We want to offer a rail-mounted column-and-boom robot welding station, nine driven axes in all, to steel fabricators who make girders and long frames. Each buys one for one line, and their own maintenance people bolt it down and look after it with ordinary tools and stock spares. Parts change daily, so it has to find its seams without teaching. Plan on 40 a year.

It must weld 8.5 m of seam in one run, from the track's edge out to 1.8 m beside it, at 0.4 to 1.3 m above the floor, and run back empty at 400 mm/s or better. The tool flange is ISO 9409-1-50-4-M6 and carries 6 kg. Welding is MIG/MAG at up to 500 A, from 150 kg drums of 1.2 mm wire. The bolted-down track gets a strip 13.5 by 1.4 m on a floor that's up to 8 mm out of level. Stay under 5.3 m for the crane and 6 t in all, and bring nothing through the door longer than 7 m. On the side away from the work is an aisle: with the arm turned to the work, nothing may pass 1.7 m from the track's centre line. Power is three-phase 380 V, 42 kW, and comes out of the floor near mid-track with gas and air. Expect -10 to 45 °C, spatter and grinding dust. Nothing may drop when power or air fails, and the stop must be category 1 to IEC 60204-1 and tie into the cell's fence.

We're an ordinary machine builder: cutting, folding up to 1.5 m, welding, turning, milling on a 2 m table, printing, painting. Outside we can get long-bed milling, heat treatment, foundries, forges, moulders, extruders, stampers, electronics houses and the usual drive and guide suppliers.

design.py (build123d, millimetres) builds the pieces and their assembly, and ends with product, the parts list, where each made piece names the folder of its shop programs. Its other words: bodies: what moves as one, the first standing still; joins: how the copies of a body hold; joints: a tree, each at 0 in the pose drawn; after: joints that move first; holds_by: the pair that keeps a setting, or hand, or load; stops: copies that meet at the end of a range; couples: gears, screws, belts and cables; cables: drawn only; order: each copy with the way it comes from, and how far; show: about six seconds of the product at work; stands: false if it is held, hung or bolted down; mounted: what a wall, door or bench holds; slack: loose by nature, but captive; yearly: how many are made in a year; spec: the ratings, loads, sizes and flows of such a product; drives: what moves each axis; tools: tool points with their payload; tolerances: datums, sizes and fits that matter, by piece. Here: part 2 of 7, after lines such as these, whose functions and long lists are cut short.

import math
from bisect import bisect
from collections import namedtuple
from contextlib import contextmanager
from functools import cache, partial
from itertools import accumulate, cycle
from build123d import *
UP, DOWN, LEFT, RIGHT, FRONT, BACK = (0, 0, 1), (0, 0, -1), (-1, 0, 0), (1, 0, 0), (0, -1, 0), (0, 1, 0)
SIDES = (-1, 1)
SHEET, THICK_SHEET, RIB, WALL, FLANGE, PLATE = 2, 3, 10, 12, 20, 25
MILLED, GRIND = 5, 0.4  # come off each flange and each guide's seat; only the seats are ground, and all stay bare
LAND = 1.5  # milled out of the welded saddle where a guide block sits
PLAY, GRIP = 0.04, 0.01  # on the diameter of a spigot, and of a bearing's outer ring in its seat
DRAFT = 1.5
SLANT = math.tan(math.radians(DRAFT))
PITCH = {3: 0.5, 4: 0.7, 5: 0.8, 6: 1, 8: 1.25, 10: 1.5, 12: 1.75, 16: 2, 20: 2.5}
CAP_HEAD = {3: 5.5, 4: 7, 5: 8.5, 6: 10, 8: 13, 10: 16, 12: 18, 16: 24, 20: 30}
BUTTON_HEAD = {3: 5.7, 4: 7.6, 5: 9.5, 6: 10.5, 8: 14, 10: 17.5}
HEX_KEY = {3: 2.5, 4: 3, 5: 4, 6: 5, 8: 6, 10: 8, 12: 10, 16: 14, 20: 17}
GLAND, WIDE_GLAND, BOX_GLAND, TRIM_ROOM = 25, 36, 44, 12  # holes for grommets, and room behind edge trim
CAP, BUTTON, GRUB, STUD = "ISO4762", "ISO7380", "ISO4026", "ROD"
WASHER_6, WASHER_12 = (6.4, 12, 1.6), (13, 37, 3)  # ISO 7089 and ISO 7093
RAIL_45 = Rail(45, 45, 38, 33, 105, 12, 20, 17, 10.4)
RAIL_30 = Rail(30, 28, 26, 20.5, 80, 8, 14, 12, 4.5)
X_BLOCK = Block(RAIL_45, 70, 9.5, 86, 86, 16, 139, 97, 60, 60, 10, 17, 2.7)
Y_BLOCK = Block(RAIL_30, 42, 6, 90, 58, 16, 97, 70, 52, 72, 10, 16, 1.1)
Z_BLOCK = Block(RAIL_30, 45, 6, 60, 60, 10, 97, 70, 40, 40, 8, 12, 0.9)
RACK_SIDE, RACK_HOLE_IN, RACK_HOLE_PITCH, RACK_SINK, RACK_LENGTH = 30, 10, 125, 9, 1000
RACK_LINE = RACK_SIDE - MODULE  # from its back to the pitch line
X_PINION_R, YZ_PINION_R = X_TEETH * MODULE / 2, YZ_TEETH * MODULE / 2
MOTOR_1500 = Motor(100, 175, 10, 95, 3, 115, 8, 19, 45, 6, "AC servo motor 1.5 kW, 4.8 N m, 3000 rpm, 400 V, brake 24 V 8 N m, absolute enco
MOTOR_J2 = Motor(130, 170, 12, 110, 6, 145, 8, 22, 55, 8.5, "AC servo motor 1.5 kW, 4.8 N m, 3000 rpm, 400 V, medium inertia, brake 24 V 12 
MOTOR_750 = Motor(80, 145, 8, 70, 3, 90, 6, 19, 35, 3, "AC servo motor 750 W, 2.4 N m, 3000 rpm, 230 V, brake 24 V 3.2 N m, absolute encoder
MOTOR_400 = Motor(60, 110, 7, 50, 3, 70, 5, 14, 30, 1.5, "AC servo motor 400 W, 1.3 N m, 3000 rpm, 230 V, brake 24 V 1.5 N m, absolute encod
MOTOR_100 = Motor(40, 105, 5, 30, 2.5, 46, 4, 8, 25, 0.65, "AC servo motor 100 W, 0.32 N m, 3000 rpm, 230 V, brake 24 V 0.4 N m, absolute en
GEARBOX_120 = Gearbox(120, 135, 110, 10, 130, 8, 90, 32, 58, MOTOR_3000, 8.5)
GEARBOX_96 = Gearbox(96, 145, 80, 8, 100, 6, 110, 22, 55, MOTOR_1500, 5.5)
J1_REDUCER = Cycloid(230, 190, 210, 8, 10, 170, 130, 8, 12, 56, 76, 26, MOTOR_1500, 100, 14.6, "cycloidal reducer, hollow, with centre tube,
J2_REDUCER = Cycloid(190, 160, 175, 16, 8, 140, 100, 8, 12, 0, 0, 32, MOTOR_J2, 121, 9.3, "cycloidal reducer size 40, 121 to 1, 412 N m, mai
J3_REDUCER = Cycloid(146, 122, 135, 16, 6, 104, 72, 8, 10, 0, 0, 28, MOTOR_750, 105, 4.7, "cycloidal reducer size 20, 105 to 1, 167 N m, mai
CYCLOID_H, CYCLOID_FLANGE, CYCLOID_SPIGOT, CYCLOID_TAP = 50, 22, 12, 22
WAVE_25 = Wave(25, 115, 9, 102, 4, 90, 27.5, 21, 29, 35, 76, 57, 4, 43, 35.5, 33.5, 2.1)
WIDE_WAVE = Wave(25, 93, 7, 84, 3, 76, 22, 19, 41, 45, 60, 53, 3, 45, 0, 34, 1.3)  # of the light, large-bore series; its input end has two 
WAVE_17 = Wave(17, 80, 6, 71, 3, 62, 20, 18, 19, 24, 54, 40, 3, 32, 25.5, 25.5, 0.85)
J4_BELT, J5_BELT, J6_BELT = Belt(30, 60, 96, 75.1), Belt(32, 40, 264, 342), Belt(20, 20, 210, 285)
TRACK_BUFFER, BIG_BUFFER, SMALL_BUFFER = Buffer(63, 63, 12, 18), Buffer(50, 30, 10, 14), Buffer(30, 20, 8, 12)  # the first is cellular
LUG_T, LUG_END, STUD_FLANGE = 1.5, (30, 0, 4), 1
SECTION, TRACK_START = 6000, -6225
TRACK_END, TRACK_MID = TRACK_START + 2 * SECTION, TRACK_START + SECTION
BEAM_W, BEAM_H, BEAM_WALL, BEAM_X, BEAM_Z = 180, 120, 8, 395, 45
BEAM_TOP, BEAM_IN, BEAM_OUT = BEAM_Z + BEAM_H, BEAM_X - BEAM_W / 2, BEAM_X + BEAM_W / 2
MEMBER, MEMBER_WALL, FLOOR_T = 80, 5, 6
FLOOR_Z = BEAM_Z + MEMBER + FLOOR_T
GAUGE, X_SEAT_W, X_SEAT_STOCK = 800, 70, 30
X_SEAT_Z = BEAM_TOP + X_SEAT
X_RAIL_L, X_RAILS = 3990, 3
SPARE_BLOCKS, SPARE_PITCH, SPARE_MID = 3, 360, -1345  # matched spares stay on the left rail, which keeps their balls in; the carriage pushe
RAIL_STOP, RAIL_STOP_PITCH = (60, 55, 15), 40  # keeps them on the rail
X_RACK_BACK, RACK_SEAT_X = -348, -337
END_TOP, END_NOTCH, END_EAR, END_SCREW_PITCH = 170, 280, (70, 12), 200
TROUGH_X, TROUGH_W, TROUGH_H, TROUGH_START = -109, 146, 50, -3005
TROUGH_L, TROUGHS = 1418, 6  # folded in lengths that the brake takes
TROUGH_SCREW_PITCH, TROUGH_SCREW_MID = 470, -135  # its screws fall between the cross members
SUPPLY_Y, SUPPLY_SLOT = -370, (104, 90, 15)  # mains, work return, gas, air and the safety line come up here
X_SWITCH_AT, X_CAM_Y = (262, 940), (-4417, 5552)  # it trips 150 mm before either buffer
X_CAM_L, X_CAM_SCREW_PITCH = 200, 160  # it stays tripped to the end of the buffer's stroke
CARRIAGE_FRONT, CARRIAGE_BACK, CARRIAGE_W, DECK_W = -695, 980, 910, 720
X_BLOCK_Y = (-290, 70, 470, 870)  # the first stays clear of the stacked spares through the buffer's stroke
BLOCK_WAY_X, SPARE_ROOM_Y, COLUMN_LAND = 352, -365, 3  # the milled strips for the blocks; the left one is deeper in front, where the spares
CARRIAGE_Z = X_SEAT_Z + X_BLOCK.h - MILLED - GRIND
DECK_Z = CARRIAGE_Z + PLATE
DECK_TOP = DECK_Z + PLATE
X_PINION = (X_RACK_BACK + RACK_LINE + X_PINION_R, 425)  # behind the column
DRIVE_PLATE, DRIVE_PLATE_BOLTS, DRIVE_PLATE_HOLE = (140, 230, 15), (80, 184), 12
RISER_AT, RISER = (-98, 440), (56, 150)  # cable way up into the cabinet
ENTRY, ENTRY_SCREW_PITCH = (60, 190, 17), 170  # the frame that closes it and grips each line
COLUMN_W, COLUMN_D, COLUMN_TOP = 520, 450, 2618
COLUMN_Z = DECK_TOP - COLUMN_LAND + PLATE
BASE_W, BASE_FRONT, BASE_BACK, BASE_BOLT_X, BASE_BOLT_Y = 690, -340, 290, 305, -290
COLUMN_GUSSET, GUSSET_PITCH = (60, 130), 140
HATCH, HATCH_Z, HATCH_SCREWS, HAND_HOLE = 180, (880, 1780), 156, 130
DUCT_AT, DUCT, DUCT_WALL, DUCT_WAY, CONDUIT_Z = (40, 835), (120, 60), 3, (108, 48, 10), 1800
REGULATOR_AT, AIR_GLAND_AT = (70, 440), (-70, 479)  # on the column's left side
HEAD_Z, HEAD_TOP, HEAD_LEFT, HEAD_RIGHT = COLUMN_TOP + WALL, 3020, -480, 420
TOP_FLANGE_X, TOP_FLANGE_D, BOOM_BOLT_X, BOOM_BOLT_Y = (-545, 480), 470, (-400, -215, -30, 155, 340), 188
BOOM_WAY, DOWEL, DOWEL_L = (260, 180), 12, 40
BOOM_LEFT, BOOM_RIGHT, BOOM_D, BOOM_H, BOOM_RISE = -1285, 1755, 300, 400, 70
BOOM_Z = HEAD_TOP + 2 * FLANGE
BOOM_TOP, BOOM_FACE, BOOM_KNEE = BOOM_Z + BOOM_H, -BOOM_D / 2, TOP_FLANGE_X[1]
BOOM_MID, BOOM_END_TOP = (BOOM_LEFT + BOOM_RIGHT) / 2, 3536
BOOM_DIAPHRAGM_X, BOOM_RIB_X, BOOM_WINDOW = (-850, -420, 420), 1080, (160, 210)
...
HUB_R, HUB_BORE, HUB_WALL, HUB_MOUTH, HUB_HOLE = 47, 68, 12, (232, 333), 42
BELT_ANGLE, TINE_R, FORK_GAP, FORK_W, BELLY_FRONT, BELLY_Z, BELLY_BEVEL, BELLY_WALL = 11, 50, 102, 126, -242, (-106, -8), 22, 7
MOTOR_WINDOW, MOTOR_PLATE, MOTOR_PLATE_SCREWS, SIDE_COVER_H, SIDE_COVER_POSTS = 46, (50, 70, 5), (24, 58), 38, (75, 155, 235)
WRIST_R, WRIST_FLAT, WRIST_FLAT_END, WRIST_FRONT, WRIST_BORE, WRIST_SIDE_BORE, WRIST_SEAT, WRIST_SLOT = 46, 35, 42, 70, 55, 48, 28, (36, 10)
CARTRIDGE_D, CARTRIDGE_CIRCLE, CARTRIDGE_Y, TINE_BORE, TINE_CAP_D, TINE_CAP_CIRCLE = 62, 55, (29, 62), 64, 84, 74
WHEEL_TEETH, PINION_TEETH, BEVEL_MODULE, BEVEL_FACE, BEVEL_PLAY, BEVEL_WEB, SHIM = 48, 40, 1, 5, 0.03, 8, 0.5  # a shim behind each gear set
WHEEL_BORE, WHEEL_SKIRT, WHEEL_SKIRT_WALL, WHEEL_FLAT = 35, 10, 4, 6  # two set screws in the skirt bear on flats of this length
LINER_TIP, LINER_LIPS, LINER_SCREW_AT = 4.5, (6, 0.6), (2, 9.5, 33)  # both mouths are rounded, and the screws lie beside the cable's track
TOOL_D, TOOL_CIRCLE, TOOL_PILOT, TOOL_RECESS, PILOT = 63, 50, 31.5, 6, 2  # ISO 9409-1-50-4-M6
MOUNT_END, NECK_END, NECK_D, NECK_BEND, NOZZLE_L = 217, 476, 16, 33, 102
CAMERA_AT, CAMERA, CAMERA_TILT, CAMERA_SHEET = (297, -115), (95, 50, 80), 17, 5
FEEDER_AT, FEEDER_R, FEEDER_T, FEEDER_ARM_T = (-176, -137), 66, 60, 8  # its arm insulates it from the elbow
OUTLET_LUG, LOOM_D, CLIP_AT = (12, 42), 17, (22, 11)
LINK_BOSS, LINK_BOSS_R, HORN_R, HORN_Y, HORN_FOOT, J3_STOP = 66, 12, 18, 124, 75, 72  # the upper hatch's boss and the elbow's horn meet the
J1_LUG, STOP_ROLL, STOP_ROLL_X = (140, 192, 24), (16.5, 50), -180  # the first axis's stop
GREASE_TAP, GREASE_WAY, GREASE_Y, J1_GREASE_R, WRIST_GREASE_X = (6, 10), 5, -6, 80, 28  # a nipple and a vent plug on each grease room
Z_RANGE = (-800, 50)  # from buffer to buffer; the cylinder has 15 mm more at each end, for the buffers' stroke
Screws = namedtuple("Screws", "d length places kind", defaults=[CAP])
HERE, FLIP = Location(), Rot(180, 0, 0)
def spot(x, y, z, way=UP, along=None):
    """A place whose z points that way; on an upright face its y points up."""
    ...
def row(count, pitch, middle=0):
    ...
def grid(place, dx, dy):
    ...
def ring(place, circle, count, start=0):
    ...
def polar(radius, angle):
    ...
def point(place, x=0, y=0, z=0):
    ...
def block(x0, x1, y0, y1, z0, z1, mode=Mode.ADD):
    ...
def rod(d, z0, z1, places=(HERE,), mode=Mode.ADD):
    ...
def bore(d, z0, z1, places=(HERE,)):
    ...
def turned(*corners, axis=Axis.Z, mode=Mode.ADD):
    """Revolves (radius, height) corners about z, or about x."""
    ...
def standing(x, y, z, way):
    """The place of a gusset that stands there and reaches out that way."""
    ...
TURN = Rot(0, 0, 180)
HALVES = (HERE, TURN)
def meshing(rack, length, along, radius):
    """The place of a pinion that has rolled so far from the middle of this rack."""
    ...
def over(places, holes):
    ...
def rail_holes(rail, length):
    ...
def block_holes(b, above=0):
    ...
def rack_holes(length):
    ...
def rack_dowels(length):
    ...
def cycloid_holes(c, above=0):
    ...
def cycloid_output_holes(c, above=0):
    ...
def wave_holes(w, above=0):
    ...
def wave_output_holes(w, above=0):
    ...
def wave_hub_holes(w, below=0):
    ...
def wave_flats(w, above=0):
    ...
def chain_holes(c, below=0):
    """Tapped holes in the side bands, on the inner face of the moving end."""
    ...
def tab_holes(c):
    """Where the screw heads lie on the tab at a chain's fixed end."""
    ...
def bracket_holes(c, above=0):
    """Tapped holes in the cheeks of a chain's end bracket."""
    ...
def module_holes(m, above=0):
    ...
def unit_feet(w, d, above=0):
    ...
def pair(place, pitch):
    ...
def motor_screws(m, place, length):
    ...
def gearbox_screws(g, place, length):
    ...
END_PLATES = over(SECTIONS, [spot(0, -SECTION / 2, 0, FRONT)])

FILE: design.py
END_SCREWS = Screws(5, 10, over(END_PLATES, [Pos(x, BEAM_Z + MEMBER / 2, THICK_SHEET) for x in row(3, END_SCREW_PITCH)]), BUTTON)
TROUGH_PLACES = [Pos(TROUGH_X, TROUGH_START + (k + 0.5) * TROUGH_L, FLOOR_Z) for k in range(TROUGHS)]
TROUGH_HOLES = [Pos((X_CHAIN.w / 2 + 6) * (-1) ** k, y, SHEET) for k, y in enumerate(row(3, TROUGH_SCREW_PITCH, TROUGH_SCREW_MID))]
TROUGH_SCREWS = Screws(6, 8, over(TROUGH_PLACES, TROUGH_HOLES), BUTTON)
SUPPLY_PLACE = Pos(TROUGH_X, SUPPLY_Y, FLOOR_Z)
X_CHAIN_PLACE = spot(TROUGH_X, X_BOW_Y, FLOOR_Z + SHEET + X_CHAIN.h / 2 + X_CHAIN.radius, RIGHT)
X_CHAIN_SCREWS = Screws(6, 12, over([X_CHAIN_PLACE], tab_holes(X_CHAIN)), BUTTON)
X_TOW_SCREWS = Screws(6, 40, over([X_CHAIN_PLACE], bracket_holes(X_CHAIN, PLATE)), BUTTON)
X_CAMS = [spot(X_SWITCH_AT[0], y, FLOOR_Z, UP, BACK) for y in X_CAM_Y]
X_CAM_SCREWS = Screws(5, 25, over(X_CAMS, [Pos(x, 0, CAM[2]) for x in row(2, X_CAM_SCREW_PITCH)]), BUTTON)
X_RAIL_PLACES = [spot(s * GAUGE / 2, y, X_SEAT_Z, UP, BACK) for s in SIDES for y in row(X_RAILS, X_RAIL_L, TRACK_MID)]
X_RAIL_SCREWS = Screws(RAIL_45.screw, 35, over(X_RAIL_PLACES, rail_holes(RAIL_45, X_RAIL_L)))
X_RAIL_START, SPARE_Y = TRACK_MID - X_RAILS * X_RAIL_L / 2, row(SPARE_BLOCKS, SPARE_PITCH, SPARE_MID)
SPARE_TRAVEL = {f"spare block {k + 1}": X_RAIL_START + (k + 0.5) * X_BLOCK.length - y for k, y in enumerate(SPARE_Y)}  # until they stand in a row at the rail's stop
RAIL_STOP_PLACE = spot(-GAUGE / 2, X_RAIL_START, BEAM_TOP + RAIL_STOP[1] / 2, FRONT)
RAIL_STOP_SCREWS = Screws(6, 65, [RAIL_STOP_PLACE * spot(x, RAIL_STOP[1] / 2, RAIL_STOP[2] / 2, BACK) for x in row(2, RAIL_STOP_PITCH)])
X_RACK_Y = row(2 * SECTION // RACK_LENGTH, RACK_LENGTH, TRACK_MID)
X_RACKS = [spot(X_RACK_BACK, y, X_SEAT_Z, UP, FRONT) for y in X_RACK_Y]
X_RACK_SCREWS, X_RACK_DOWELS = Screws(8, 35, over(X_RACKS, rack_holes(RACK_LENGTH))), over(X_RACKS, rack_dowels(RACK_LENGTH))
X_RACK_IN_MESH = int((X_PINION[1] - TRACK_START) // RACK_LENGTH)

# ---- Carriage ----
CARRIAGE, DECK, COLUMN_BASE = Pos(0, 0, CARRIAGE_Z), Pos(0, 0, DECK_Z), Pos(0, 0, DECK_TOP - COLUMN_LAND)
X_BLOCKS = [spot(s * GAUGE / 2, y, X_SEAT_Z, UP, BACK) for s in SIDES for y in X_BLOCK_Y]
X_BLOCK_SCREWS = Screws(X_BLOCK.screw, 35, over(X_BLOCKS, block_holes(X_BLOCK, PLATE - MILLED - GRIND)))
X_PINION_PLACE = meshing(X_RACKS[X_RACK_IN_MESH], RACK_LENGTH, X_RACK_Y[X_RACK_IN_MESH] - X_PINION[1], X_PINION_R)
X_GEARBOX = spot(*X_PINION, CARRIAGE_Z, UP, BACK)
X_DRIVE = Pos(*X_PINION, CARRIAGE_Z - DRIVE_PLATE[2])
X_GEARBOX_SCREWS = gearbox_screws(GEARBOX_120, X_GEARBOX, 25)
DRIVE_PLATE_SCREWS = Screws(10, 40, grid(Pos(*X_PINION, DECK_Z), *DRIVE_PLATE_BOLTS))
DRIVE_PLATE_DOWELS = pair(X_DRIVE, DRIVE_PLATE_BOLTS[1])  # reamed once the backlash is set
RISER_PLACE = Pos(*RISER_AT, DECK_Z)

# ---- Column and head ----
COLUMN_H, BOLT_ROW = COLUMN_TOP - COLUMN_Z, row(4, GUSSET_PITCH)
WALLS = {way: spot(way[0] * (COLUMN_W / 2 - WALL), way[1] * (COLUMN_D / 2 - WALL), COLUMN_Z, way) for way in (BACK, LEFT, RIGHT, FRONT)}
COLUMN_SCREWS = Screws(20, 45, [Pos(s * BASE_BOLT_X, y, COLUMN_Z) for s in SIDES for y in BOLT_ROW] + [Pos(x, y, COLUMN_Z) for y in (BASE_BOLT_Y, (COLUMN_D / 2 + BASE_BACK) / 2) for x in BOLT_ROW])
COLUMN_DOWELS = [COLUMN_BASE * Pos(s * BASE_BOLT_X, BASE_BOLT_Y) for s in SIDES]
HATCHES = [spot(COLUMN_W / 2, 0, z, RIGHT) for z in HATCH_Z] + [spot(BOOM_HATCH_AT[0], BOOM_D / 2, BOOM_HATCH_AT[1], BACK)]
HATCH_BOLTS = Screws(6, 12, over(HATCHES, grid(Pos(0, 0, THICK_SHEET), HATCH_SCREWS, HATCH_SCREWS)), BUTTON)
BOOSTER_PLACE, REGULATOR_PLACE, AIR_GLAND = (spot(-COLUMN_W / 2, y, z, LEFT) for y, z in ((0, CONDUIT_Z), REGULATOR_AT, AIR_GLAND_AT))
BOOSTER_SCREWS, REGULATOR_SCREWS = (Screws(5, 12, over([place], module_holes(m, 2))) for m, place in ((BOOSTER, BOOSTER_PLACE), (REGULATOR, REGULATOR_PLACE)))
DUCT_PLACE, DUCT_L = spot(DUCT_AT[0], COLUMN_D / 2, DUCT_AT[1], BACK), CABINET_Y[0] - COLUMN_D / 2 - 1
HEAD_FLARES = {-1: math.degrees(math.atan2(-HEAD_LEFT - COLUMN_W / 2, HEAD_TOP - HEAD_Z)), 1: math.degrees(math.atan2(HEAD_RIGHT - COLUMN_W / 2, HEAD_TOP - HEAD_Z))}
TOP_FLANGE, BOOM_FOOT = Pos(0, 0, HEAD_TOP), Pos(0, 0, HEAD_TOP + FLANGE)
BOOM_SCREWS = Screws(20, 45, [Pos(x, s * BOOM_BOLT_Y, BOOM_Z) for s in SIDES for x in BOOM_BOLT_X])
BOOM_DOWELS = [Pos(x, s * BOOM_BOLT_Y, HEAD_TOP + FLANGE) for x, s in ((-308, -1), (248, 1))]

# ---- Boom ----
BOOM_L, BOOM_INSIDE, SLOPE_L = BOOM_RIGHT - BOOM_LEFT - 2 * RIB, BOOM_D - 2 * RIB, BOOM_RIGHT - RIB - BOOM_KNEE
BOOM_RIB_H = BOOM_H - 2 * RIB - math.ceil(BOOM_RISE * (BOOM_RIB_X + RIB - BOOM_KNEE) / SLOPE_L + 0.1)
FRONT_WEB, BACK_WEB = spot(0, BOOM_FACE + RIB, BOOM_Z, FRONT), spot(0, BOOM_D / 2, BOOM_Z, FRONT)
BOOM_ENDS = [spot(x, 0, BOOM_Z, RIGHT) for x in (BOOM_LEFT, BOOM_RIGHT - RIB)]
FRONT_SEAT, TOP_SEAT = spot(BOOM_MID, BOOM_FACE, Y_RAIL_Z, FRONT), Pos(BOOM_MID, 0, BOOM_TOP)
FRONT_SEATS, TOP_SEATS = [FRONT_SEAT * Pos(s * FRONT_SEAT_L / 2, 0) * TURN for s in SIDES], {s: TOP_SEAT * Pos(s * TOP_SEAT_L / 2, 0) for s in SIDES}
Y_RAILS = [FRONT_SEAT * Pos(0, 0, SEAT), TOP_SEAT * Pos(0, Y_RAIL_Y, SEAT)]
Y_RAIL_SCREWS = Screws(RAIL_30.screw, 25, over(Y_RAILS, rail_holes(RAIL_30, Y_RAIL_L)))
Y_RACK = Pos(Y_RACK_MID, Y_PINION[1] + YZ_PINION_R + RACK_LINE, BOOM_TOP + SEAT) * TURN
Y_RACK_SCREWS, Y_RACK_DOWELS = Screws(8, 35, over([Y_RACK], rack_holes(Y_RACK_L))), over([Y_RACK], rack_dowels(Y_RACK_L))
Y_STOPS = [spot(x, BOOM_FACE, Y_STOP_Z, FRONT, way) for x, way in zip(Y_STOP_X, (RIGHT, LEFT))]
Y_STOP_SCREWS = Screws(10, 50, over(Y_STOPS, pair(Pos(0, 0, Y_STOP[2]), 60)))
Y_BUFFERS = over(Y_STOPS, [spot(Y_STOP[0] / 2, 0, Y_STOP[2] / 2, RIGHT)])
Y_CAMS = [spot(x, BOOM_FACE, Y_CAM_Z, FRONT) for x in Y_CAM_X]
Z_CAMS = [spot(RAM_X + RAM / 2, Z_CAM_Y, z, RIGHT, UP) for z in Z_CAM_Z]
Y_CAM_SCREWS, Z_CAM_SCREWS = (Screws(5, 30, over(cams, [Pos(s * 10, 0, CAM[2]) for s in SIDES]), BUTTON) for cams in (Y_CAMS, Z_CAMS))
END_X = (BOOM_LEFT + END_COVER_L / 2, BOOM_RIGHT - END_COVER_L / 2)
END_COVERS = [Pos(x - s * RIB / 2, BOOM_FACE, END_COVER_Z[1]) for x, s in zip(END_X, SIDES)]
END_COVER_SCREWS = Screws(6, 12, over(END_COVERS, [spot(x, -SHEET, 17, FRONT) for x in row(2, 120)]), BUTTON)
END_HOODS = [Pos(x, 0, BOOM_END_TOP) * half for x, half in zip(END_X, HALVES)]
END_HOOD_SCREWS = Screws(5, 12, over(END_HOODS, [Pos((RIB - END_COVER_L) / 2, y, SHEET) for y in row(3, 110)]), BUTTON)
TRAYS = [Pos(x, BOOM_D / 2, TRAY_Z) for x in row(2, TRAY_L, TRAY_MID)]
TRAY_SCREWS = Screws(6, 12, over(TRAYS, [spot(x, SHEET, TRAY_H[0] - 16, BACK) for x in row(3, TRAY_SCREW_PITCH)]), BUTTON)
PORT = spot(BOOM_PORT_AT[0], BOOM_D / 2, BOOM_PORT_AT[1], BACK)

# ---- Saddle and ram ----
SADDLE, TABLE = spot(RAM_X, SADDLE_BACK, SADDLE_Z, FRONT), Pos(RAM_X, 0, TABLE_Z)
FRONT_BLOCKS, TOP_BLOCKS = ([rail * Pos(x, 0) for x in row(2, Y_BLOCK_SPAN, RAM_X - BOOM_MID)] for rail in Y_RAILS)
FRONT_BLOCK_SCREWS = Screws(Y_BLOCK.screw, 25, over(FRONT_BLOCKS, block_holes(Y_BLOCK, Y_BLOCK_GRIP)))
TOP_BLOCK_SCREWS = Screws(Y_BLOCK.screw, 35, over(TOP_BLOCKS, block_holes(Y_BLOCK, PLATE - LAND)))
Y_PINION_PLACE = meshing(Y_RACK, Y_RACK_L, Y_RACK_MID - Y_PINION[0], YZ_PINION_R)
Y_GEARBOX = spot(*Y_PINION, TABLE_TOP, UP, BACK)
Y_GEARBOX_SCREWS = gearbox_screws(GEARBOX_96, Y_GEARBOX, 20)
Y_GUARD_HOLES = [spot(-MOTOR_1500.frame / 2, y, Y_GUARD_SCREW_Z, LEFT) for y in row(2, Y_GUARD_SCREW_PITCH)]  # in the gearbox's motor flange
Y_GUARD_SCREWS = Screws(5, 10, over([Y_GEARBOX], over(Y_GUARD_HOLES, [Pos(0, 0, SHEET)])), BUTTON)
RAM_TUBE, RAM_BASE, RAM_LID = Pos(RAM_X, RAM_Y, RAM_Z), Pos(RAM_X, RAM_Y, ARM_Z), Pos(sum(CAP_X) / 2, sum(CAP_Y) / 2, RAM_TOP)
Z_SEAT = spot(RAM_X, RAM_BACK, (Z_SEAT_BOTTOM + RAM_TOP) / 2, BACK, DOWN)
Z_RAILS = [spot(x, Z_SEAT_Y, Z_SEAT_BOTTOM + Z_RAIL_L / 2, BACK, UP) for x in row(2, Z_GAUGE, RAM_X)]
Z_RAIL_SCREWS = Screws(RAIL_30.screw, 25, over(Z_RAILS, rail_holes(RAIL_30, Z_RAIL_L)))
Z_BLOCKS = [spot(x, Z_SEAT_Y, z, BACK, UP) for z in Z_BLOCK_Z for x in row(2, Z_GAUGE, RAM_X)]
Z_BLOCK_SCREWS = Screws(Z_BLOCK.screw, 25, over(Z_BLOCKS, block_holes(Z_BLOCK, Z_BLOCK_GRIP)))
Z_RACK = spot(Z_RACK_BACK, Z_SEAT_Y, Z_RACK_MID, BACK, DOWN)
Z_RACK_SCREWS, Z_RACK_DOWELS = Screws(8, 35, over([Z_RACK], rack_holes(RACK_LENGTH))), over([Z_RACK], rack_dowels(RACK_LENGTH))
Z_PINION_PLACE = meshing(Z_RACK, RACK_LENGTH, Z_RACK_MID - Z_PINION[1], YZ_PINION_R)
Z_GEARBOX = spot(Z_PINION[0], SADDLE_BACK, Z_PINION[1], BACK, UP)
Z_GEARBOX_SCREWS = gearbox_screws(GEARBOX_120, Z_GEARBOX, 25)
HANGER, CYLINDER_PLACE, ROD_PLACE = Pos(*CYLINDER_AT, HANGER_Z), Pos(*CYLINDER_AT, CYLINDER_Z), Pos(*CYLINDER_AT, ROD_SEAT_Z)
HANGER_SCREWS = Screws(12, 45, [spot(sum(HANGER_X) / 2, SADDLE_BACK, z, BACK) for z in row(2, 26, HANGER_Z + HANGER_T / 2)])
CYLINDER_SCREWS = Screws(8, 25, grid(HANGER * Pos(0, 0, -RIB) * FLIP, *CYLINDER_BOLTS))
STAY_PLACE, TOP_BRACKET_PLACE = HANGER * spot(0, STAY_BACK, HANGER_T + STAY[1] / 2, FRONT), HANGER * Pos(0, 0, HANGER_T + STAY[1])
TOP_BRACKET_SCREWS = Screws(6, 35, [TOP_BRACKET_PLACE * Pos(x, STAY_BACK - STAY[2] / 2, TOP_BRACKET[1]) for x in row(2, STAY[0] - 30)])
DROP_STOP_PLACE = spot(RAM_X + RAM / 2, DROP_STOP_Y, TABLE_TOP - Z_RANGE[0] + SMALL_BUFFER.h + DROP_STOP[1] / 2, RIGHT)
DROP_STOP_SCREWS = Screws(16, 55, [DROP_STOP_PLACE * Pos(y, 0, DROP_STOP[2]) for y in (-DROP_STOP_PITCH, 0)])
DROP_BUFFER = DROP_STOP_PLACE * spot(SADDLE_BACK - PLATE / 2 - DROP_STOP_Y, -DROP_STOP[1] / 2, DROP_STOP[2] / 2, FRONT)
BACKING = DROP_STOP_PLACE * Pos(-DROP_STOP_PITCH / 2, 0, -RAM_WALL - STOP_BACKING[2])
SADDLE_STOP = spot(TOP_STOP_X, SADDLE_FACE, SADDLE_Z + TOP_STOP[1] / 2, FRONT)
SADDLE_LUG, RAM_LUG = standing(RAM_X + SADDLE_W / 2 - 15, SADDLE_FACE, LOCK_Z[0], FRONT), standing(RAM_X + RAM / 2, RAM_Y + RAM_RIB_PITCH, LOCK_Z[1], RIGHT)

RAM_STOP = spot(TOP_STOP_X, Z_SEAT_Y, SADDLE_Z - Z_RANGE[1] - SMALL_BUFFER.h - TOP_STOP[1] / 2, BACK)
SADDLE_STOP_SCREWS, RAM_STOP_SCREWS = (Screws(10, 35, [stop * Pos(0, y, TOP_STOP[2] - TOP_STOP_SINK) for y in TOP_STOP_HOLES]) for stop in (SADDLE_STOP, RAM_STOP))
TOP_BUFFER = RAM_STOP * spot(0, TOP_STOP[1] / 2, TOP_STOP[2] - SMALL_BUFFER.d / 2, BACK)  # flush with the stop's face, which passes the head's flange
Switch = namedtuple("Switch", "w h d pitch place")
SWITCHES = {"X switch": Switch(40, 40, 95, 24, spot(*X_SWITCH_AT, CARRIAGE_Z, DOWN, BACK)),
            "Y switch": Switch(130, 30, 30, 16, spot(RAM_X - SADDLE_W / 2 + 25, SADDLE_BACK, Y_CAM_Z, BACK, RIGHT)),
            "Z lower switch": Switch(40, 95, 125, 60, spot(RAM_X + Y_BLOCK_SPAN / 2, SADDLE_FACE, Z_SWITCH_Z, FRONT)),
            "Z upper switch": Switch(27, 40, 60, 22, spot(TOP_STOP_X, SADDLE_BACK - PLATE / 2, SADDLE_Z, DOWN, BACK))}  # behind the ram, whose top stop trips it
SWITCH_SCREWS = {name: Screws(5, 20, pair(s.place * Pos(0, 0, 10), s.pitch)) for name, s in SWITCHES.items()}
Y_CHAIN_PLACE = spot(*Y_BOW, TRAY_Z + SHEET + Y_CHAIN.rise + Y_CHAIN.h / 2 + Y_CHAIN.radius, FRONT)
Y_CHAIN_SCREWS = Screws(6, 16, over([Y_CHAIN_PLACE], chain_holes(Y_CHAIN, THICK_SHEET)))
Y_DRIVER = spot(0, SADDLE_REAR + THICK_SHEET, point(Y_CHAIN_SCREWS.places[0])[2] + THICK_SHEET, FRONT)
Y_DRIVER_SCREWS = Screws(8, 16, [spot(RAM_X - SADDLE_W / 2 + x, SADDLE_REAR + THICK_SHEET, TABLE_Z + PLATE / 2, BACK) for x in (15, 65)])
Z_CHAIN_PLACE = spot(*Z_BOW, RIGHT, UP)
Z_CHAIN_SCREWS = Screws(6, 16, over([Z_CHAIN_PLACE], chain_holes(Z_CHAIN, THICK_SHEET)))
Y_ANCHOR_SCREWS = Screws(6, 12, over([Y_CHAIN_PLACE], bracket_holes(Y_CHAIN, SHEET)), BUTTON)
Z_ANCHOR_SCREWS = Screws(6, 16, over([Z_CHAIN_PLACE], bracket_holes(Z_CHAIN, CHAIN_ANCHOR[2])), BUTTON)
Z_ANCHOR = spot(Z_BOW[0] + (CHAIN_ANCHOR[0] - Z_CHAIN.w) / 2 - CHAIN_GAP - CHAIN_CHEEK - CHAIN_ANCHOR[2], SADDLE_FACE, point(Z_ANCHOR_SCREWS.places[0])[2], FRONT)
Z_BRACKET = Pos(0, 0, Z_BOW[2] - Z_CHAIN.moving + 15)
Z_BRACKET_SCREWS = Screws(8, 12, pair(Z_BRACKET * spot(RAM_X - RAM / 4, RAM_FRONT - THICK_SHEET, 0, FRONT), 30), BUTTON)
CAP_SCREWS = Screws(5, 12, over([RAM_LID * half for half in HALVES], [spot((CAP_X[1] - CAP_X[0]) / 2, y, RIB / 2, RIGHT) for y in row(2, CAP_SCREW_PITCH)]), BUTTON)
SADDLE_BOX, RAM_BOX = Pos(*SADDLE_BOX_AT, TABLE_TOP), spot(RAM_X - RAM / 2, RAM_Y, RAM_BOX_Z, LEFT)
SADDLE_BOX_SCREWS, RAM_BOX_SCREWS = (Screws(5, 10, over([box], module_holes(JUNCTION_BOX, 2))) for box in (SADDLE_BOX, RAM_BOX))
SWIVEL = Pos(*SWIVEL_AT, SWIVEL_Z) * Rot(0, 0, SWIVEL_ANGLE)
SWIVEL_LUG = Pos(*SWIVEL_AT, SWIVEL_Z + SWIVEL_T + SWIVEL_PLAY + SWIVEL_BUSH[3])
PATCH, FOLD, FOLD_L = spot(0, PATCH_Y, PATCH_Z[0], FRONT), Pos(PATCH_X[0], 0) * Rot(0, 0, PATCH_SLANT), PATCH_X[2] - PATCH_X[0]
FOLD_DROP = 2 * PATCH_T  # from the flat part's edge to the fold
FLAP_PLACE = FOLD * Pos(0, -FOLD_DROP) * Rot(-FLAP_BEND, 0, 0)
COUPLING_PLACE = PATCH * FLAP_PLACE * Pos((FOLD_L + FLAP_TAPER) / 2, -FLAP / 2) * Rot(0, 180, 0)
COUPLING_SCREWS = Screws(5, 10, grid(COUPLING_PLACE * Pos(0, 0, COUPLING[2]), *COUPLING_HOLES))

# ---- On the deck ----
CABINET_W, CABINET_D, CABINET_H = CABINET_Y[1] - CABINET_Y[0], CABINET_X[1] - CABINET_X[0], CABINET_TOP - THICK_SHEET - CABINET_Z
CABINET = Pos(sum(CABINET_X) / 2, CABINET_MID, CABINET_Z)
CABINET_FLOOR_PLACE, ROOF = CABINET * Pos(0, 0, -CABINET_FLOOR), CABINET * Pos(0, 0, CABINET_H)
CABINET_FRONT = spot(CABINET_X[1] - SHEET, CABINET_MID, 0, RIGHT)
CABINET_SCREWS = Screws(8, 20, grid(CABINET, CABINET_D - 36, CABINET_W - 70))
ENTRY_PLACE = Pos(*RISER_AT, CABINET_Z)
ENTRY_SCREWS = Screws(6, 35, pair(ENTRY_PLACE * Pos(0, 0, ENTRY[2]), ENTRY_SCREW_PITCH))
ROOF_BARS = pair(ROOF * Pos(0, 0, -RIB), CABINET_W - 2 * SHEET - ROOF_BAR[1])
ROOF_SCREWS = Screws(6, 12, over(ROOF_BARS, [Pos(x, 0, RIB + THICK_SHEET) for x in row(2, CABINET_D - 80)]), BUTTON)
DOOR = spot(CABINET_X[1], CABINET_MID, sum(DOOR_Z) / 2, RIGHT) * Rot(0, 180, 0)
HINGES = [Pos(CABINET_X[1] + HINGE_D / 2, CABINET_MID + (DOOR_W - DOOR_GAP) / 2, z) for z in (DOOR_Z[0] + HINGE_IN, DOOR_Z[1] - HINGE_IN)]
DOOR_SWING = round(180 + 2 * math.degrees(math.atan(HINGE_D / (CABINET_W - DOOR_W + DOOR_GAP))) - 0.05, 1)  # until it lies on the cabinet's corner
HANDLE, KEEPER = spot(CABINET_X[1], *HANDLE_AT, RIGHT), Pos(CABINET_X[1], CABINET_MID - DOOR_W / 2, HANDLE_AT[1])
SPINDLE_END = Pos(0, 0, 0.3 - LATCH_DEPTH - TONGUE[2]) * FLIP
TONGUE_SCREW = Screws(6, 12, [HANDLE * SPINDLE_END * Pos(0, 0, 0.3)], BUTTON)
LOWER_OPENING, SILL_H = DOOR_W - 2 * PANEL_LAP[0], DOOR_Z[0] - PANEL_Z[1] + PANEL_LAP[1]
LOWER_PANEL = spot(CABINET_X[1], CABINET_MID, sum(PANEL_Z) / 2, RIGHT)
PANEL_SCREWS = Screws(5, 12, grid(LOWER_PANEL * Pos(0, 0, SHEET), DOOR_W - 20, PANEL_Z[1] - PANEL_Z[0] - 30), BUTTON)
BACKPLATE = spot(BACKPLATE_X, CABINET_MID, sum(BACKPLATE_Z) / 2, RIGHT)
BACKPLATE_FACE, BACKPLATE_GAP = BACKPLATE * Pos(0, 0, BACKPLATE_T), BACKPLATE_X - CABINET_X[0] - SHEET
BACKPLATE_SCREWS = Screws(5, 12, grid(BACKPLATE_FACE, *BACKPLATE_POSTS))
MODULES = {"Large drive": (BIG_DRIVE, [(x, 225) for x in row(5, 98)]), "Small drive": (SMALL_DRIVE, [(x, 20) for x in row(4, 52, -162)]), "Controller": (CONTROLLER, [(45, 20)]),
           "Breaker": (BREAKER, [(-225, -200)]), "Contactor": (CONTACTOR, [(-150, -200), (200, 20)]), "Mains filter": (FILTER, [(-78, -200)]),
           "Power supply": (SUPPLY, [(-4, -200)]), "Brake relay": (BRAKE_RELAY, [(56, -200)]), "Branch breakers": (BRANCHES, [(175, -125)])}
MODULE_SCREWS = Screws(5, 8, [BACKPLATE_FACE * Pos(*at) * hole for m, places in MODULES.values() for at in places for hole in module_holes(m, 2)])
BOARD_PLACE = spot(BACKPLATE_X + BACKPLATE_T + BOARD_POST, *BOARD_AT, RIGHT)
BOARD_POSTS = [Pos(x, y) for x in row(3, BOARD_HOLES[0]) for y in row(2, BOARD_HOLES[1])]
BOARD_SCREWS = Screws(3, 6, over([BOARD_PLACE * Pos(0, 0, BOARD_T)], BOARD_POSTS))
FAN_PLACE, STOP_PLACE, ISOLATOR_PLACE = (spot(x, CABINET_Y[1], z, BACK) for x, z in (FAN_AT, STOP_AT, ISOLATOR_AT))
OUTLET_PLACE, RESISTOR_PLACE = spot(OUTLET_AT[0], CABINET_Y[0], OUTLET_AT[1], FRONT), spot(CABINET_X[0], *RESISTOR_AT, LEFT)
RESISTOR_SCREWS = Screws(5, 12, over([RESISTOR_PLACE], module_holes(RESISTOR, 2)))
EARTHS = {"track": spot(-30, SUPPLY_Y - 30, FLOOR_Z - FLOOR_T, DOWN, LEFT), "deck": spot(-90, 790, DECK_TOP, UP, FRONT),
          "shell": ROOF_BARS[1] * spot(25, 0, 0, DOWN), "door": spot(CABINET_X[1] - SHEET - STUD_FLANGE, 840, 900, LEFT, DOWN),
          "saddle": spot(255, 10, TABLE_TOP, UP, LEFT), "ram": spot(RAM_X - RAM / 2, RAM_Y - 50, 2880, LEFT, UP)}  # x is the way of the wire
EARTH_SCREWS = {where: Screws(6, 8, [place * Pos(0, 0, LUG_T)]) for where, place in EARTHS.items() if where != "door"}
WELDER_PLACE = Pos(WELDER_X, CABINET_MID, CABINET_Z) * TURN
WELDER_SCREWS = Screws(6, 20, over([WELDER_PLACE], unit_feet(*WELDER[:2], 3)))
AIR_DUCTS = pair(Pos(WELDER_X, CABINET_MID, CABINET_Z), WELDER[1] + AIR_DUCT_L + 2)
AIR_DUCT_SCREWS = Screws(6, 16, over(AIR_DUCTS, pair(Pos(-WELDER[0] / 2 - AIR_DUCT_SCREW_AT[0], 0, SHEET), AIR_DUCT_SCREW_AT[1])), BUTTON)
AIR_DUCT_GLAND = spot(-WELDER[0] / 2 - SHEET, 0, HOSE_GLAND[2] - CABINET_Z, LEFT)
COOLER_W, COOLER_H = COOLER_X[1] - COOLER_X[0], COOLER_TOP - DECK_TOP
COOLER, COOLER_PLACE = (290, 240, 280), Pos(-205, CARRIAGE_FRONT + COOLER_D / 2, DECK_TOP)  # under its hood
COOLER_SCREWS = Screws(6, 16, over([COOLER_PLACE], unit_feet(*COOLER[:2], 3)))
COOLER_FRONT = spot(sum(COOLER_X) / 2, CARRIAGE_FRONT, DECK_TOP, FRONT)
COOLER_HOOD_SCREWS = Screws(6, 12, [spot(x, CARRIAGE_FRONT - SHEET, DECK_Z + PLATE / 2, FRONT) for x in row(3, 90, sum(COOLER_LIP[:2]) / 2)], BUTTON)
CLEANER, PUMP = Pos(*CLEANER_AT, DECK_TOP), Pos(*PUMP_AT, DECK_TOP)
CLEANER_HOLES, PUMP_HOLES = [Pos(x, y, 12) for x, y in ((-76, 37), (67, 37), (67, -37))], pair(Pos(0, 0, 6), 104)
GUARD_HOLES, CATCH_HOLES = [spot(x, -128, z, FRONT) for x, z in ((-116, 222), (-34, 222), (-96, 110))], [Pos(x, -39, 15) for x in (18, 45)]
GUARD_SCREWS = Screws(4, 10, over([CLEANER], GUARD_HOLES + CATCH_HOLES), BUTTON)
CLEANER_SCREWS, PUMP_SCREWS = Screws(6, 25, over([CLEANER], CLEANER_HOLES)), Screws(6, 20, over([PUMP], PUMP_HOLES))
SHELF_BACK = spot(-COLUMN_W / 2, 0, sum(DRUM_BACK_Z) / 2, LEFT)
SHELF_X = -COLUMN_W / 2 - DRUM_SHELF_T
SHELF_SCREWS = Screws(12, 20, [spot(SHELF_X, y, z, LEFT) for y in row(2, DRUM_SHELF[1] - 60) for z in (DRUM_BACK_Z[0] + 30, DRUM_Z + 25, DRUM_BACK_Z[1] - 30)])

# ---- Arm ----
ARM = Pos(RAM_X, RAM_Y, ARM_Z)
J2 = ARM * Pos(SHOULDER_OUT, 0, -SHOULDER_DOWN)
J3 = J2 * Pos(0, 0, -UPPER_ARM) * Rot(0, -ELBOW_POSE, 0)
J4 = J3 * Pos(0, 0, -ELBOW_OFFSET)
FORK = J4 * Pos(FOREARM, 0, 0)
WRIST = FORK * Rot(0, -WRIST_POSE, 0)
TOOL = WRIST * Pos(FLANGE_X, 0, 0)
ARM_SCREWS = Screws(16, 40, grid(ARM * Pos(0, 0, -FLANGE) * FLIP, *ARM_BOLTS))
ARM_DOWELS = over([ARM * half for half in HALVES], [Pos(*BASE_DOWELS)])
BOX_LID_L = -RAM_FOOT[0] / 2 - 3 - BASE_BOX_END
BOX_LID = ARM * Pos(BASE_BOX_END + BOX_LID_L / 2, 0, 0)
BOX_GLANDS = [Pos(18, -28), Pos(-15, 28)]
BOX_LID_SCREWS = Screws(5, 12, grid(BOX_LID * Pos(0, 0, THICK_SHEET), BOX_LID_L - 36, BASE_BOX - BASE_WALL), BUTTON)
J1_SEAT = ARM * Pos(0, 0, TURRET_Z)
SEAL_SEAT = J1_SEAT * Pos(0, 0, -CYCLOID_SPIGOT - 1)
J1_MOTOR = J1_SEAT * Rot(0, 0, J1_MOTOR_ANGLE) * Pos(J1_REDUCER.offset, 0, -TURRET_T) * FLIP
J2_SEAT, J2_MOTOR = J2 * spot(0, J2_LUG[1], 0, BACK), J2 * spot(0, J2_LUG[0], 0, FRONT, LEFT)
J3_SEAT, J3_MOTOR = J3 * spot(0, J3_LUG[1], 0, BACK), J3 * spot(0, J3_LUG[0], 0, FRONT, LEFT)
J1_CASE_SCREWS, J2_CASE_SCREWS, J3_CASE_SCREWS = (Screws(c.screw, 35, over([seat_], cycloid_holes(c, CYCLOID_FLANGE))) for c, seat_ in ((J1_REDUCER, J1_SEAT), (J2_REDUCER, J2_SEAT), (J3_REDUCER, J3_SEAT)))
J1_HUB_SCREWS = Screws(J1_REDUCER.out_screw, 40, over([J1_SEAT], cycloid_output_holes(J1_REDUCER, -BASE_FLOOR - TURRET_Z - CYCLOID_H)))
J2_HUB_SCREWS, J3_HUB_SCREWS = (Screws(c.out_screw, 45, over([seat_], cycloid_output_holes(c, LINK_HUB))) for c, seat_ in ((J2_REDUCER, J2_SEAT), (J3_REDUCER, J3_SEAT)))
J1_MOTOR_SCREWS, J2_MOTOR_SCREWS, J3_MOTOR_SCREWS = motor_screws(MOTOR_1500, J1_MOTOR, 20), motor_screws(MOTOR_J2, J2_MOTOR, 25), motor_screws(MOTOR_750, J3_MOTOR, 20)
TURRET_TIES = [Pos(*polar(TURRET_D / 2 - 10, angle)) for angle in (60, 210, 285)]  # for cable ties and the mill's screws
GUIDE_PLACE = ARM * Pos(*GUIDE_AT, TURRET_Z - TURRET_T)
GUIDE_EYE = spot(0, 0, GLAND - GUIDE[1], FRONT)
GUIDE_SCREWS = Screws(6, 12, [GUIDE_PLACE * spot(x, GUIDE[2] - 10, -THICK_SHEET, DOWN) for x in row(2, 20)])
ROLL_PLACE = ARM * Pos(STOP_ROLL_X, 0, -BASE_H) * FLIP
J1_STOP = round(180 - math.degrees(math.asin((STOP_ROLL[1] + J1_LUG[2]) / 2 / -STOP_ROLL_X)), 2)
LINK = J2 * spot(0, LINK_Y, 0, BACK, DOWN)
LINK_MID = LINK_ROWS[0][6]
LINK_HATCHES = [LINK * Pos(x, 0, z) * FLIP for x, z in zip(LINK_HATCH_X, LINK_HATCH_Z)]
LINK_HATCH_SCREWS = Screws(4, 10, over(LINK_HATCHES, grid(Pos(0, 0, THICK_SHEET), LINK_HATCH - 16, LINK_HATCH - 16)), BUTTON)
LINK_CAPS = {J2_REDUCER: LINK * Pos(0, 0, LINK_T), J3_REDUCER: LINK * Pos(UPPER_ARM, 0, LINK_T)}
LINK_CAP_SCREWS = Screws(5, 12, [p for c, place in LINK_CAPS.items() for p in ring(place * Pos(0, 0, THICK_SHEET), sum(HUB_CAPS[c]) / 2, 4, 45)], BUTTON)
LINK_BUFFER = LINK * spot(*LINK_BUFFER_AT, LINK_MID, FRONT)
BOSS_CORNER = (LINK_HATCH_X[0] + LINK_BOSS_R - LINK_BOSS / 2, LINK_BOSS_R - LINK_BOSS / 2, -BIG_BUFFER.d / 2 - 1)
BOSS_AT_STOP = Pos(*point(J2 * Rot(0, -J2_STOP, 0) * J2.inverse() * LINK, *BOSS_CORNER))
TURRET_BUFFER = BOSS_AT_STOP * Pos((LINK_MID - BOSS_CORNER[2]) * SLANT - LINK_BOSS_R, 0) * Rot(0, 0, DRAFT) * spot(-BIG_BUFFER.h, 0, 0, RIGHT)
HORN_AT = point(Rot(0, J3_STOP, 0) * J3.inverse() * LINK_BUFFER, BIG_BUFFER.d / 2 - 11, z=BIG_BUFFER.h + HORN_R - (LINK_Y + LINK_MID - BIG_BUFFER.d / 2 + 4) * SLANT)[::2]
GREASE = {"J1": [ARM * spot(*polar(J1_GREASE_R, angle), TURRET_Z - TURRET_T - 3.5, DOWN) for angle in (240, 60)],
          "J2": [J2 * spot(0, GREASE_Y, -J2_LUG_R, DOWN), J2 * spot(J2_LUG_R, GREASE_Y, 0, RIGHT)],
          "J3": [J3 * spot(-J3_LUG_R, GREASE_Y, 0, LEFT), J3 * spot(0, GREASE_Y, J3_LUG_R)],
          "wrist": [WRIST * spot(WRIST_GREASE_X, 0, -WRIST_R, DOWN), WRIST * spot(WRIST_GREASE_X, 0, WRIST_R)]}  # inlet and vent
GREASE_DEPTH = {"J1": TURRET_T - CYCLOID_SPIGOT + 4, "J2": J2_LUG_R - MOTOR_J2.spigot / 2 + 1, "J3": J3_LUG_R - MOTOR_750.spigot / 2 + 1, "wrist": WRIST_R - WRIST_BORE / 2 + 1}
ZERO_MARKS = {"base": [ARM * spot(0, BASE_D / 2 - 3, 12 - BASE_H, BACK)],
              "turret": [ARM * spot(0, TURRET_D / 2, TURRET_Z - TURRET_T / 2, BACK), J2 * spot(J2_LUG_R, 12, 0, RIGHT)],
              "link": [LINK * spot(0, LINK_ROWS[1][1], LINK_MID, FRONT), LINK * spot(UPPER_ARM, LINK_ROWS[-2][2], LINK_MID, BACK)],
              "elbow": [J3 * spot(-J3_LUG_R, 12, 0, LEFT), J4 * spot(CASE_FRONT - 8, 0, -CASE_R, DOWN)],
              "forearm": [J4 * spot(HUB_X + 6, 0, -HUB_R, DOWN), FORK * spot(0, 7 - FORK_W / 2, TINE_R)],
              "wrist": [WRIST * spot(WRIST_FRONT - 14, 0, WRIST_R)]}  # it pairs with the tine's, and lines up with the tool flange's dowel
J4_SEAT = J4 * spot(CASE_X[1], 0, 0, RIGHT, FRONT)
J4_BACK = J4 * spot(CASE_X[0], 0, 0, LEFT, FRONT)
J4_BELT_LINE = J4_BACK * Rot(0, 0, J4_BELT_ANGLE)  # its x points to the motor
J4_SHAFT = J4_BELT_LINE * Pos(J4_BELT.centres, 0, J4_PLATE) * TURN
J4_MOTOR = J4_SHAFT * Rot(0, 0, 90 - J4_BELT_ANGLE)  # with its plug down
J4_CASE_SCREWS = Screws(WAVE_25.screw, 20, over([J4_SEAT], wave_holes(WAVE_25, WAVE_25.flange)))
J4_HUB_SCREWS = Screws(WAVE_25.out_screw, 20, over([J4_SEAT], wave_output_holes(WAVE_25, HUB_WALL)))
J4_PULLEY_SCREWS = Screws(3, 12, over([J4_SEAT], wave_hub_holes(WAVE_25, BEVEL_WEB)))
J4_PLATE_SCREWS = Screws(5, 16, [J4_BELT_LINE * Pos(x, s * y, J4_PLATE) for x, y in ((-28, 33), (14, 43)) for s in SIDES])
J4_MOTOR_SCREWS = motor_screws(MOTOR_400, J4_MOTOR, 14)
ELBOW_COVER = J4_BACK * Pos(0, 0, J4_PLATE)
ELBOW_COVER_SCREWS = Screws(4, 10, [ELBOW_COVER * Pos(x, y, 4) for x, y in ((-41, 30), (-34, -37), (57, -30))])
FEEDER = J3 * spot(FEEDER_AT[0], J3_LUG[0] - FEEDER_ARM_T, FEEDER_AT[1], FRONT)
FEEDER_OUTLET = spot(FEEDER_R, -ELBOW_OFFSET - FEEDER_AT[1], J3_LUG[0] - FEEDER_ARM_T, RIGHT)  # on the forearm's axis
FEEDER_HOLES = [Pos(x, 25) * FLIP for x in (-10, 35)]
FEEDER_SCREWS = Screws(6, 20, [FEEDER * hole * Pos(0, 0, FEEDER_ARM_T + WASHER_6[2]) for hole in FEEDER_HOLES])
FEEDER_ARM = J3 * spot(0, J3_LUG[0], 0, FRONT)
FEEDER_ARM_SCREWS = Screws(6, 25, pair(FEEDER_ARM * Pos(*EAR_AT, FEEDER_ARM_T + WASHER_6[2]), 24))
LOOM_CLIP = FEEDER_ARM_SCREWS.places[1] * Pos(0, 0, -WASHER_6[2])
TINES = {s: FORK * Rot(0, -BELT_ANGLE, 0) * spot(0, s * FORK_W / 2, 0, BACK if s > 0 else FRONT, LEFT) for s in SIDES}  # x points to the motors
WRIST_BELTS = {1: J5_BELT, -1: J6_BELT}
WRIST_MOTOR_PLATES = {s: TINES[s] * Pos(WRIST_BELTS[s].centres, 0) for s in SIDES}
WRIST_MOTORS = {s: WRIST_MOTOR_PLATES[s] * FLIP for s in SIDES}
WRIST_SOCKETS = {s: WRIST_MOTORS[s] * Rot(0, 0, -90 * s) for s in SIDES}  # the cases, with their plugs toward the hub
WRIST_MOTOR_SCREWS = {s: motor_screws(MOTOR_100, WRIST_MOTORS[s], 10) for s in SIDES}
WRIST_PLATE_SCREWS = {s: Screws(4, 12, grid(WRIST_MOTOR_PLATES[s] * Pos(0, 0, MOTOR_PLATE[2]), *MOTOR_PLATE_SCREWS)) for s in SIDES}
SIDE_COVERS = {s: FORK * spot(0, s * FORK_W / 2, 0, BACK if s > 0 else FRONT) for s in SIDES}
ON_THE_BED = {s: Rot(0, 0, -35 * s) for s in SIDES}  # the side covers are printed from corner to corner
SIDE_COVER_HOLES = [Pos(x, 0, 4) for x in SIDE_COVER_POSTS]  # between the runs of the belt
SIDE_COVER_SCREWS = Screws(4, 12, over(TINES.values(), SIDE_COVER_HOLES))
TINE_T = (FORK_W - FORK_GAP) / 2
J5_SEAT = TINES[1] * Pos(0, 0, -TINE_T) * FLIP
J5_CASE_SCREWS = Screws(WAVE_17.screw, 18, [p * FLIP for p in over([J5_SEAT], wave_holes(WAVE_17, -TINE_T))])
J5_OUTPUT = WRIST * spot(0, FORK_GAP / 2, 0, FRONT)
WRIST_HUB = FORK_GAP / 2 - WAVE_17.out_z
J5_HUB_SCREWS = Screws(WAVE_17.out_screw, 12, over([J5_OUTPUT], wave_output_holes(WAVE_17, WRIST_HUB - WRIST_SEAT)))
J5_PULLEY_SCREWS = Screws(3, 12, over([J5_SEAT], wave_hub_holes(WAVE_17, BEVEL_WEB)))
CROSS = WRIST * spot(0, 0, 0, FRONT)  # along the cross shaft, from the wrist's centre
CARTRIDGE_FLANGE, CAP_FLANGE = 6, 5
CARTRIDGE_SCREWS = Screws(3, 12, ring(CROSS * Pos(0, 0, WRIST_FLAT + CARTRIDGE_FLANGE), CARTRIDGE_CIRCLE, 4, 45))
TINE_CAP_SCREWS = Screws(4, 12, ring(TINES[-1] * Pos(0, 0, CAP_FLANGE), TINE_CAP_CIRCLE, 4, 45))
J6_SEAT = WRIST * spot(WRIST_FRONT, 0, 0, RIGHT)
J6_CASE_SCREWS = Screws(WIDE_WAVE.screw, 14, over([J6_SEAT], wave_holes(WIDE_WAVE, WIDE_WAVE.flange)))
BEVEL_SCREWS = Screws(3, WHEEL_SKIRT_WALL, over([J6_SEAT], wave_flats(WIDE_WAVE, WHEEL_SKIRT_WALL)), GRUB)  # set with thread lock

WHEEL, WHEEL_SHIM = WRIST * spot(0, 0, 0, RIGHT), J6_SEAT * Pos(0, 0, -WIDE_WAVE.hub_z - SHIM)
LINER_SCREWS = Screws(4, 16, [WRIST * spot(LINER_SCREW_AT[0], s * LINER_SCREW_AT[1], s * LINER_SCREW_AT[2], LEFT) for s in SIDES])
TOOL_FACE, TOOL_T = TOOL * spot(0, 0, 0, RIGHT), FLANGE_X - WRIST_FRONT - WIDE_WAVE.out_z
TOOL_SCREWS = Screws(WIDE_WAVE.out_screw, 12, over([J6_SEAT], wave_output_holes(WIDE_WAVE, 6)))
TORCH_SCREWS = Screws(6, 20, ring(TOOL_FACE * Pos(0, 0, 10), TOOL_CIRCLE, 4, 45))
TOOL_DOWEL = TOOL_FACE * Pos(0, TOOL_CIRCLE / 2, -6)
TORCH_TIP = WRIST * Pos(NECK_END, 0, 0) * Rot(0, -NECK_BEND, 0) * Pos(NOZZLE_L, 0, 0)
MOUNT_HOLES = [spot(x, 0, -32, DOWN) for x in (34, 52)]
MOUNT_SCREWS = Screws(5, 12, [TOOL * hole * Pos(0, 0, CAMERA_SHEET) for hole in MOUNT_HOLES])
CAMERA_PLACE = WRIST * Pos(CAMERA_AT[0], 0, CAMERA_AT[1]) * Rot(0, -CAMERA_TILT, 0)
CAMERA_HOLES = pair(Pos(0, 0, CAMERA[2] / 2), 28)
CAMERA_SCREWS = Screws(5, 12, [CAMERA_PLACE * hole * Pos(0, 0, CAMERA_SHEET) for hole in CAMERA_HOLES])
CAMERA_KNEE, CAMERA_ARM_W, CAMERA_ARM_Z = 106, 44, -130
CAMERA_ARM_SCREWS = Screws(5, 10, [TOOL * spot(CAMERA_KNEE - CAMERA_SHEET, y, CAMERA_ARM_Z + 9, LEFT) for y in row(2, 16)])


# ======== Standard parts and bought units ========
@cache
def make_screw(kind, d, length):
    key = HEX_KEY[d] * (1 if kind == CAP else 0.75 if kind == BUTTON else 0.6)
    top = {CAP: d, BUTTON: 0.55 * d, GRUB: 0, STUD: 0}[kind]
    with BuildPart() as screw:
        shank = [(0, -length), (d / 2 - 0.4, -length), (d / 2, 0.4 - length), (d / 2, 0)]
        if kind == CAP:
            turned(*shank, (CAP_HEAD[d] / 2, 0), (CAP_HEAD[d] / 2, 0.9 * d), (CAP_HEAD[d] / 2 - 0.1 * d, d), (0, d))
        elif kind == BUTTON:
            r = BUTTON_HEAD[d] / 2
            turned(*shank, (r, 0), (r, 0.15 * top), (0.85 * r, 0.55 * top), (0.52 * r, top), (0, top))
        else:
            turned(*shank, (0, 0))
        if kind != STUD:
            with BuildSketch(Plane.XY.offset(top)):
                RegularPolygon(key / 2, 6, major_radius=False)
            extrude(amount=-0.55 * (top or min(d, length)), mode=Mode.SUBTRACT)
    return screw.part


def make_shoulder_screw(s):
    """The end of its shoulder lies on z = 0."""
    neck, top = s.thread / 2 - 0.7 * PITCH[s.thread], s.length + s.high
    with BuildPart() as screw:
        turned((0, -s.reach), (s.thread / 2 - 0.6, -s.reach), (s.thread / 2, 0.6 - s.reach), (s.thread / 2, -s.neck), (neck, -s.neck), (neck, 0), (s.d / 2, 0), (s.d / 2, s.length),
               (s.head / 2, s.length), (s.head / 2, top - 0.8), (s.head / 2 - 0.8, top), (0, top))
        with BuildSketch(Plane.XY.offset(top)):
            RegularPolygon(s.d / 4, 6, major_radius=False)
        extrude(amount=-0.6 * s.high, mode=Mode.SUBTRACT)
    return screw.part


def make_flanged_bush(d, od, length, rim, t):
    """Its flange lies on z = 0; the outside is r7, for a press fit."""
    inside, r = (d + PLAY) / 2, (od + 0.03) / 2
    with BuildPart() as bush:
        turned((inside, t - length), (r - 0.4, t - length), (r, t + 0.4 - length), (r, 0), (rim / 2, 0), (rim / 2, t), (inside, t))
    return bush.part


def make_grease_nipple():
    """DIN 71412 A, M6."""
    with BuildPart() as nipple:
        turned((0, -5.5), (2.4, -5.5), (3, -4.9), (3, 3), (2.45, 4.4), (2.45, 5.8), (3.25, 6.8), (3.25, 7.9), (1.6, 10.5), (0, 10.5))
        with BuildSketch():
            RegularPolygon(3.5, 6, major_radius=False, rotation=30)
        extrude(amount=3)
        bore(2, 10, 11)
        with Locations((0, 0, 9.6)):
            Sphere(0.9)  # the ball that closes it
        bore(2.5, -5.5, 3)
    return nipple.part


def make_dowel(d=DOWEL, length=DOWEL_L):
    with BuildPart() as pin:
        rod(d, 0, length)
        chamfer(pin.edges().filter_by(GeomType.CIRCLE), d / 10)
    return pin.part


def make_nut(d, across, height):
    with BuildPart() as nut:
        with BuildSketch():
            RegularPolygon(across / 2, 6, major_radius=False)
            Circle(d / 2, mode=Mode.SUBTRACT)
        extrude(amount=height)
    return nut.part


def make_ring(inside, outside, width):
    with BuildPart() as race:
        rod(outside, 0, width)
        bore(inside, 0, width)
    return race.part


def make_o_ring(inside, cord):
    with BuildPart() as seal:
        Torus((inside + cord) / 2, cord / 2)
    return seal.part


def make_shaft_seal(d, od, width):
    """Its air side lies on z = 0."""
    r, rim = d / 2, od / 2
    with BuildPart() as seal:
        turned((rim - 0.7, 0), (rim, 0.8), (rim, width), (rim - 2.8, width), (rim - 2.8, 2.2), (r + 2.4, 2.2), (r + 2.8, width - 0.4), (r + 1.8, width - 0.4), (r, 0.72 * width), (r + 1.6, 2.2), (r + 1.8, 0))
    return seal.part


def make_earth_stud():
    """ISO 13918 PT, M6 x 16."""
    with BuildPart() as stud:
        rod(7.5, 0, STUD_FLANGE)
        chamfer(stud.edges().group_by(Axis.Z)[-1], 0.25)
        rod(5.34, 0, 2)
        rod(6, 2, 16)
        chamfer(stud.edges().group_by(Axis.Z)[-1], 0.6)
    return stud.part


def make_cable_lug():
    """The wire leaves along +x."""
    with BuildPart() as lug:
        rod(12, 0, LUG_T)
        block(0, 16, -3, 3, 0, LUG_T)
        rod(7, -16, 0, [spot(*LUG_END, RIGHT)])
        bore(6.4, 0, 3)
    return lug.part


def make_loom_clip():
    """Its tab lies on z = 0, under a screw at the origin."""
    eye = [spot(CLIP_AT[0], 0, CLIP_AT[1], FRONT)]
    with BuildPart() as clip:
        block(-7, CLIP_AT[0], -7, 7, 0, WASHER_6[2])
        rod(LOOM_D + 4, -7, 7, eye)
        bore(LOOM_D, -7, 7, eye)
        bore(WASHER_6[0], 0, WASHER_6[2])
    return clip.part


def make_grommet(hole, wall):
    """Its flange lies on z = 0, and its lip snaps behind the wall."""
    r = hole / 2
    with BuildPart() as grommet:
        turned((r - 2, -wall - 2), (r - 0.5, -wall - 2), (r + 0.6, -wall), (r, -wall), (r, 0), (r + 4, 0), (r + 4, 1.5), (r + 1, 3), (r - 2, 3))
    return grommet.part


def make_edging(w, h, r):
    """Edge trim round an opening in sheet; its flange lies on z = 0."""
    with BuildPart() as trim:
        for out, z, height, mode in ((5, 0, 2, Mode.ADD), (0, -SHEET, SHEET, Mode.ADD), (0.6, -SHEET - 2, 2, Mode.ADD), (-1.5, -10, 20, Mode.SUBTRACT)):
            with BuildSketch(Plane.XY.offset(z)):
                RectangleRounded(w + 2 * out, h + 2 * out, r + out)
            extrude(amount=height, mode=mode)
    return trim.part


def make_buffer(b):
    with BuildPart() as pad:
        turned((0, -b.stud), (b.thread / 2, -b.stud), (b.thread / 2, 0), (b.d / 2, 0), (b.d / 2, b.h - 4), (b.d / 2 - 4, b.h), (0, b.h))
    return pad.part


def rail_section(rail, play=0):
    w, n, h = rail.w / 2 + play, rail.waist / 2 + play, rail.h
    half = [(w, -play), (w, 0.45 * h), (n, 0.58 * h), (n, 0.68 * h), (w, 0.8 * h), (w, 0.95 * h + play), (w - 0.05 * h, h + play)]
    with BuildSketch(Plane.YZ) as outline:
        Polygon(*half, *[(-y, z) for y, z in half[::-1]], align=None)
    return outline.sketch
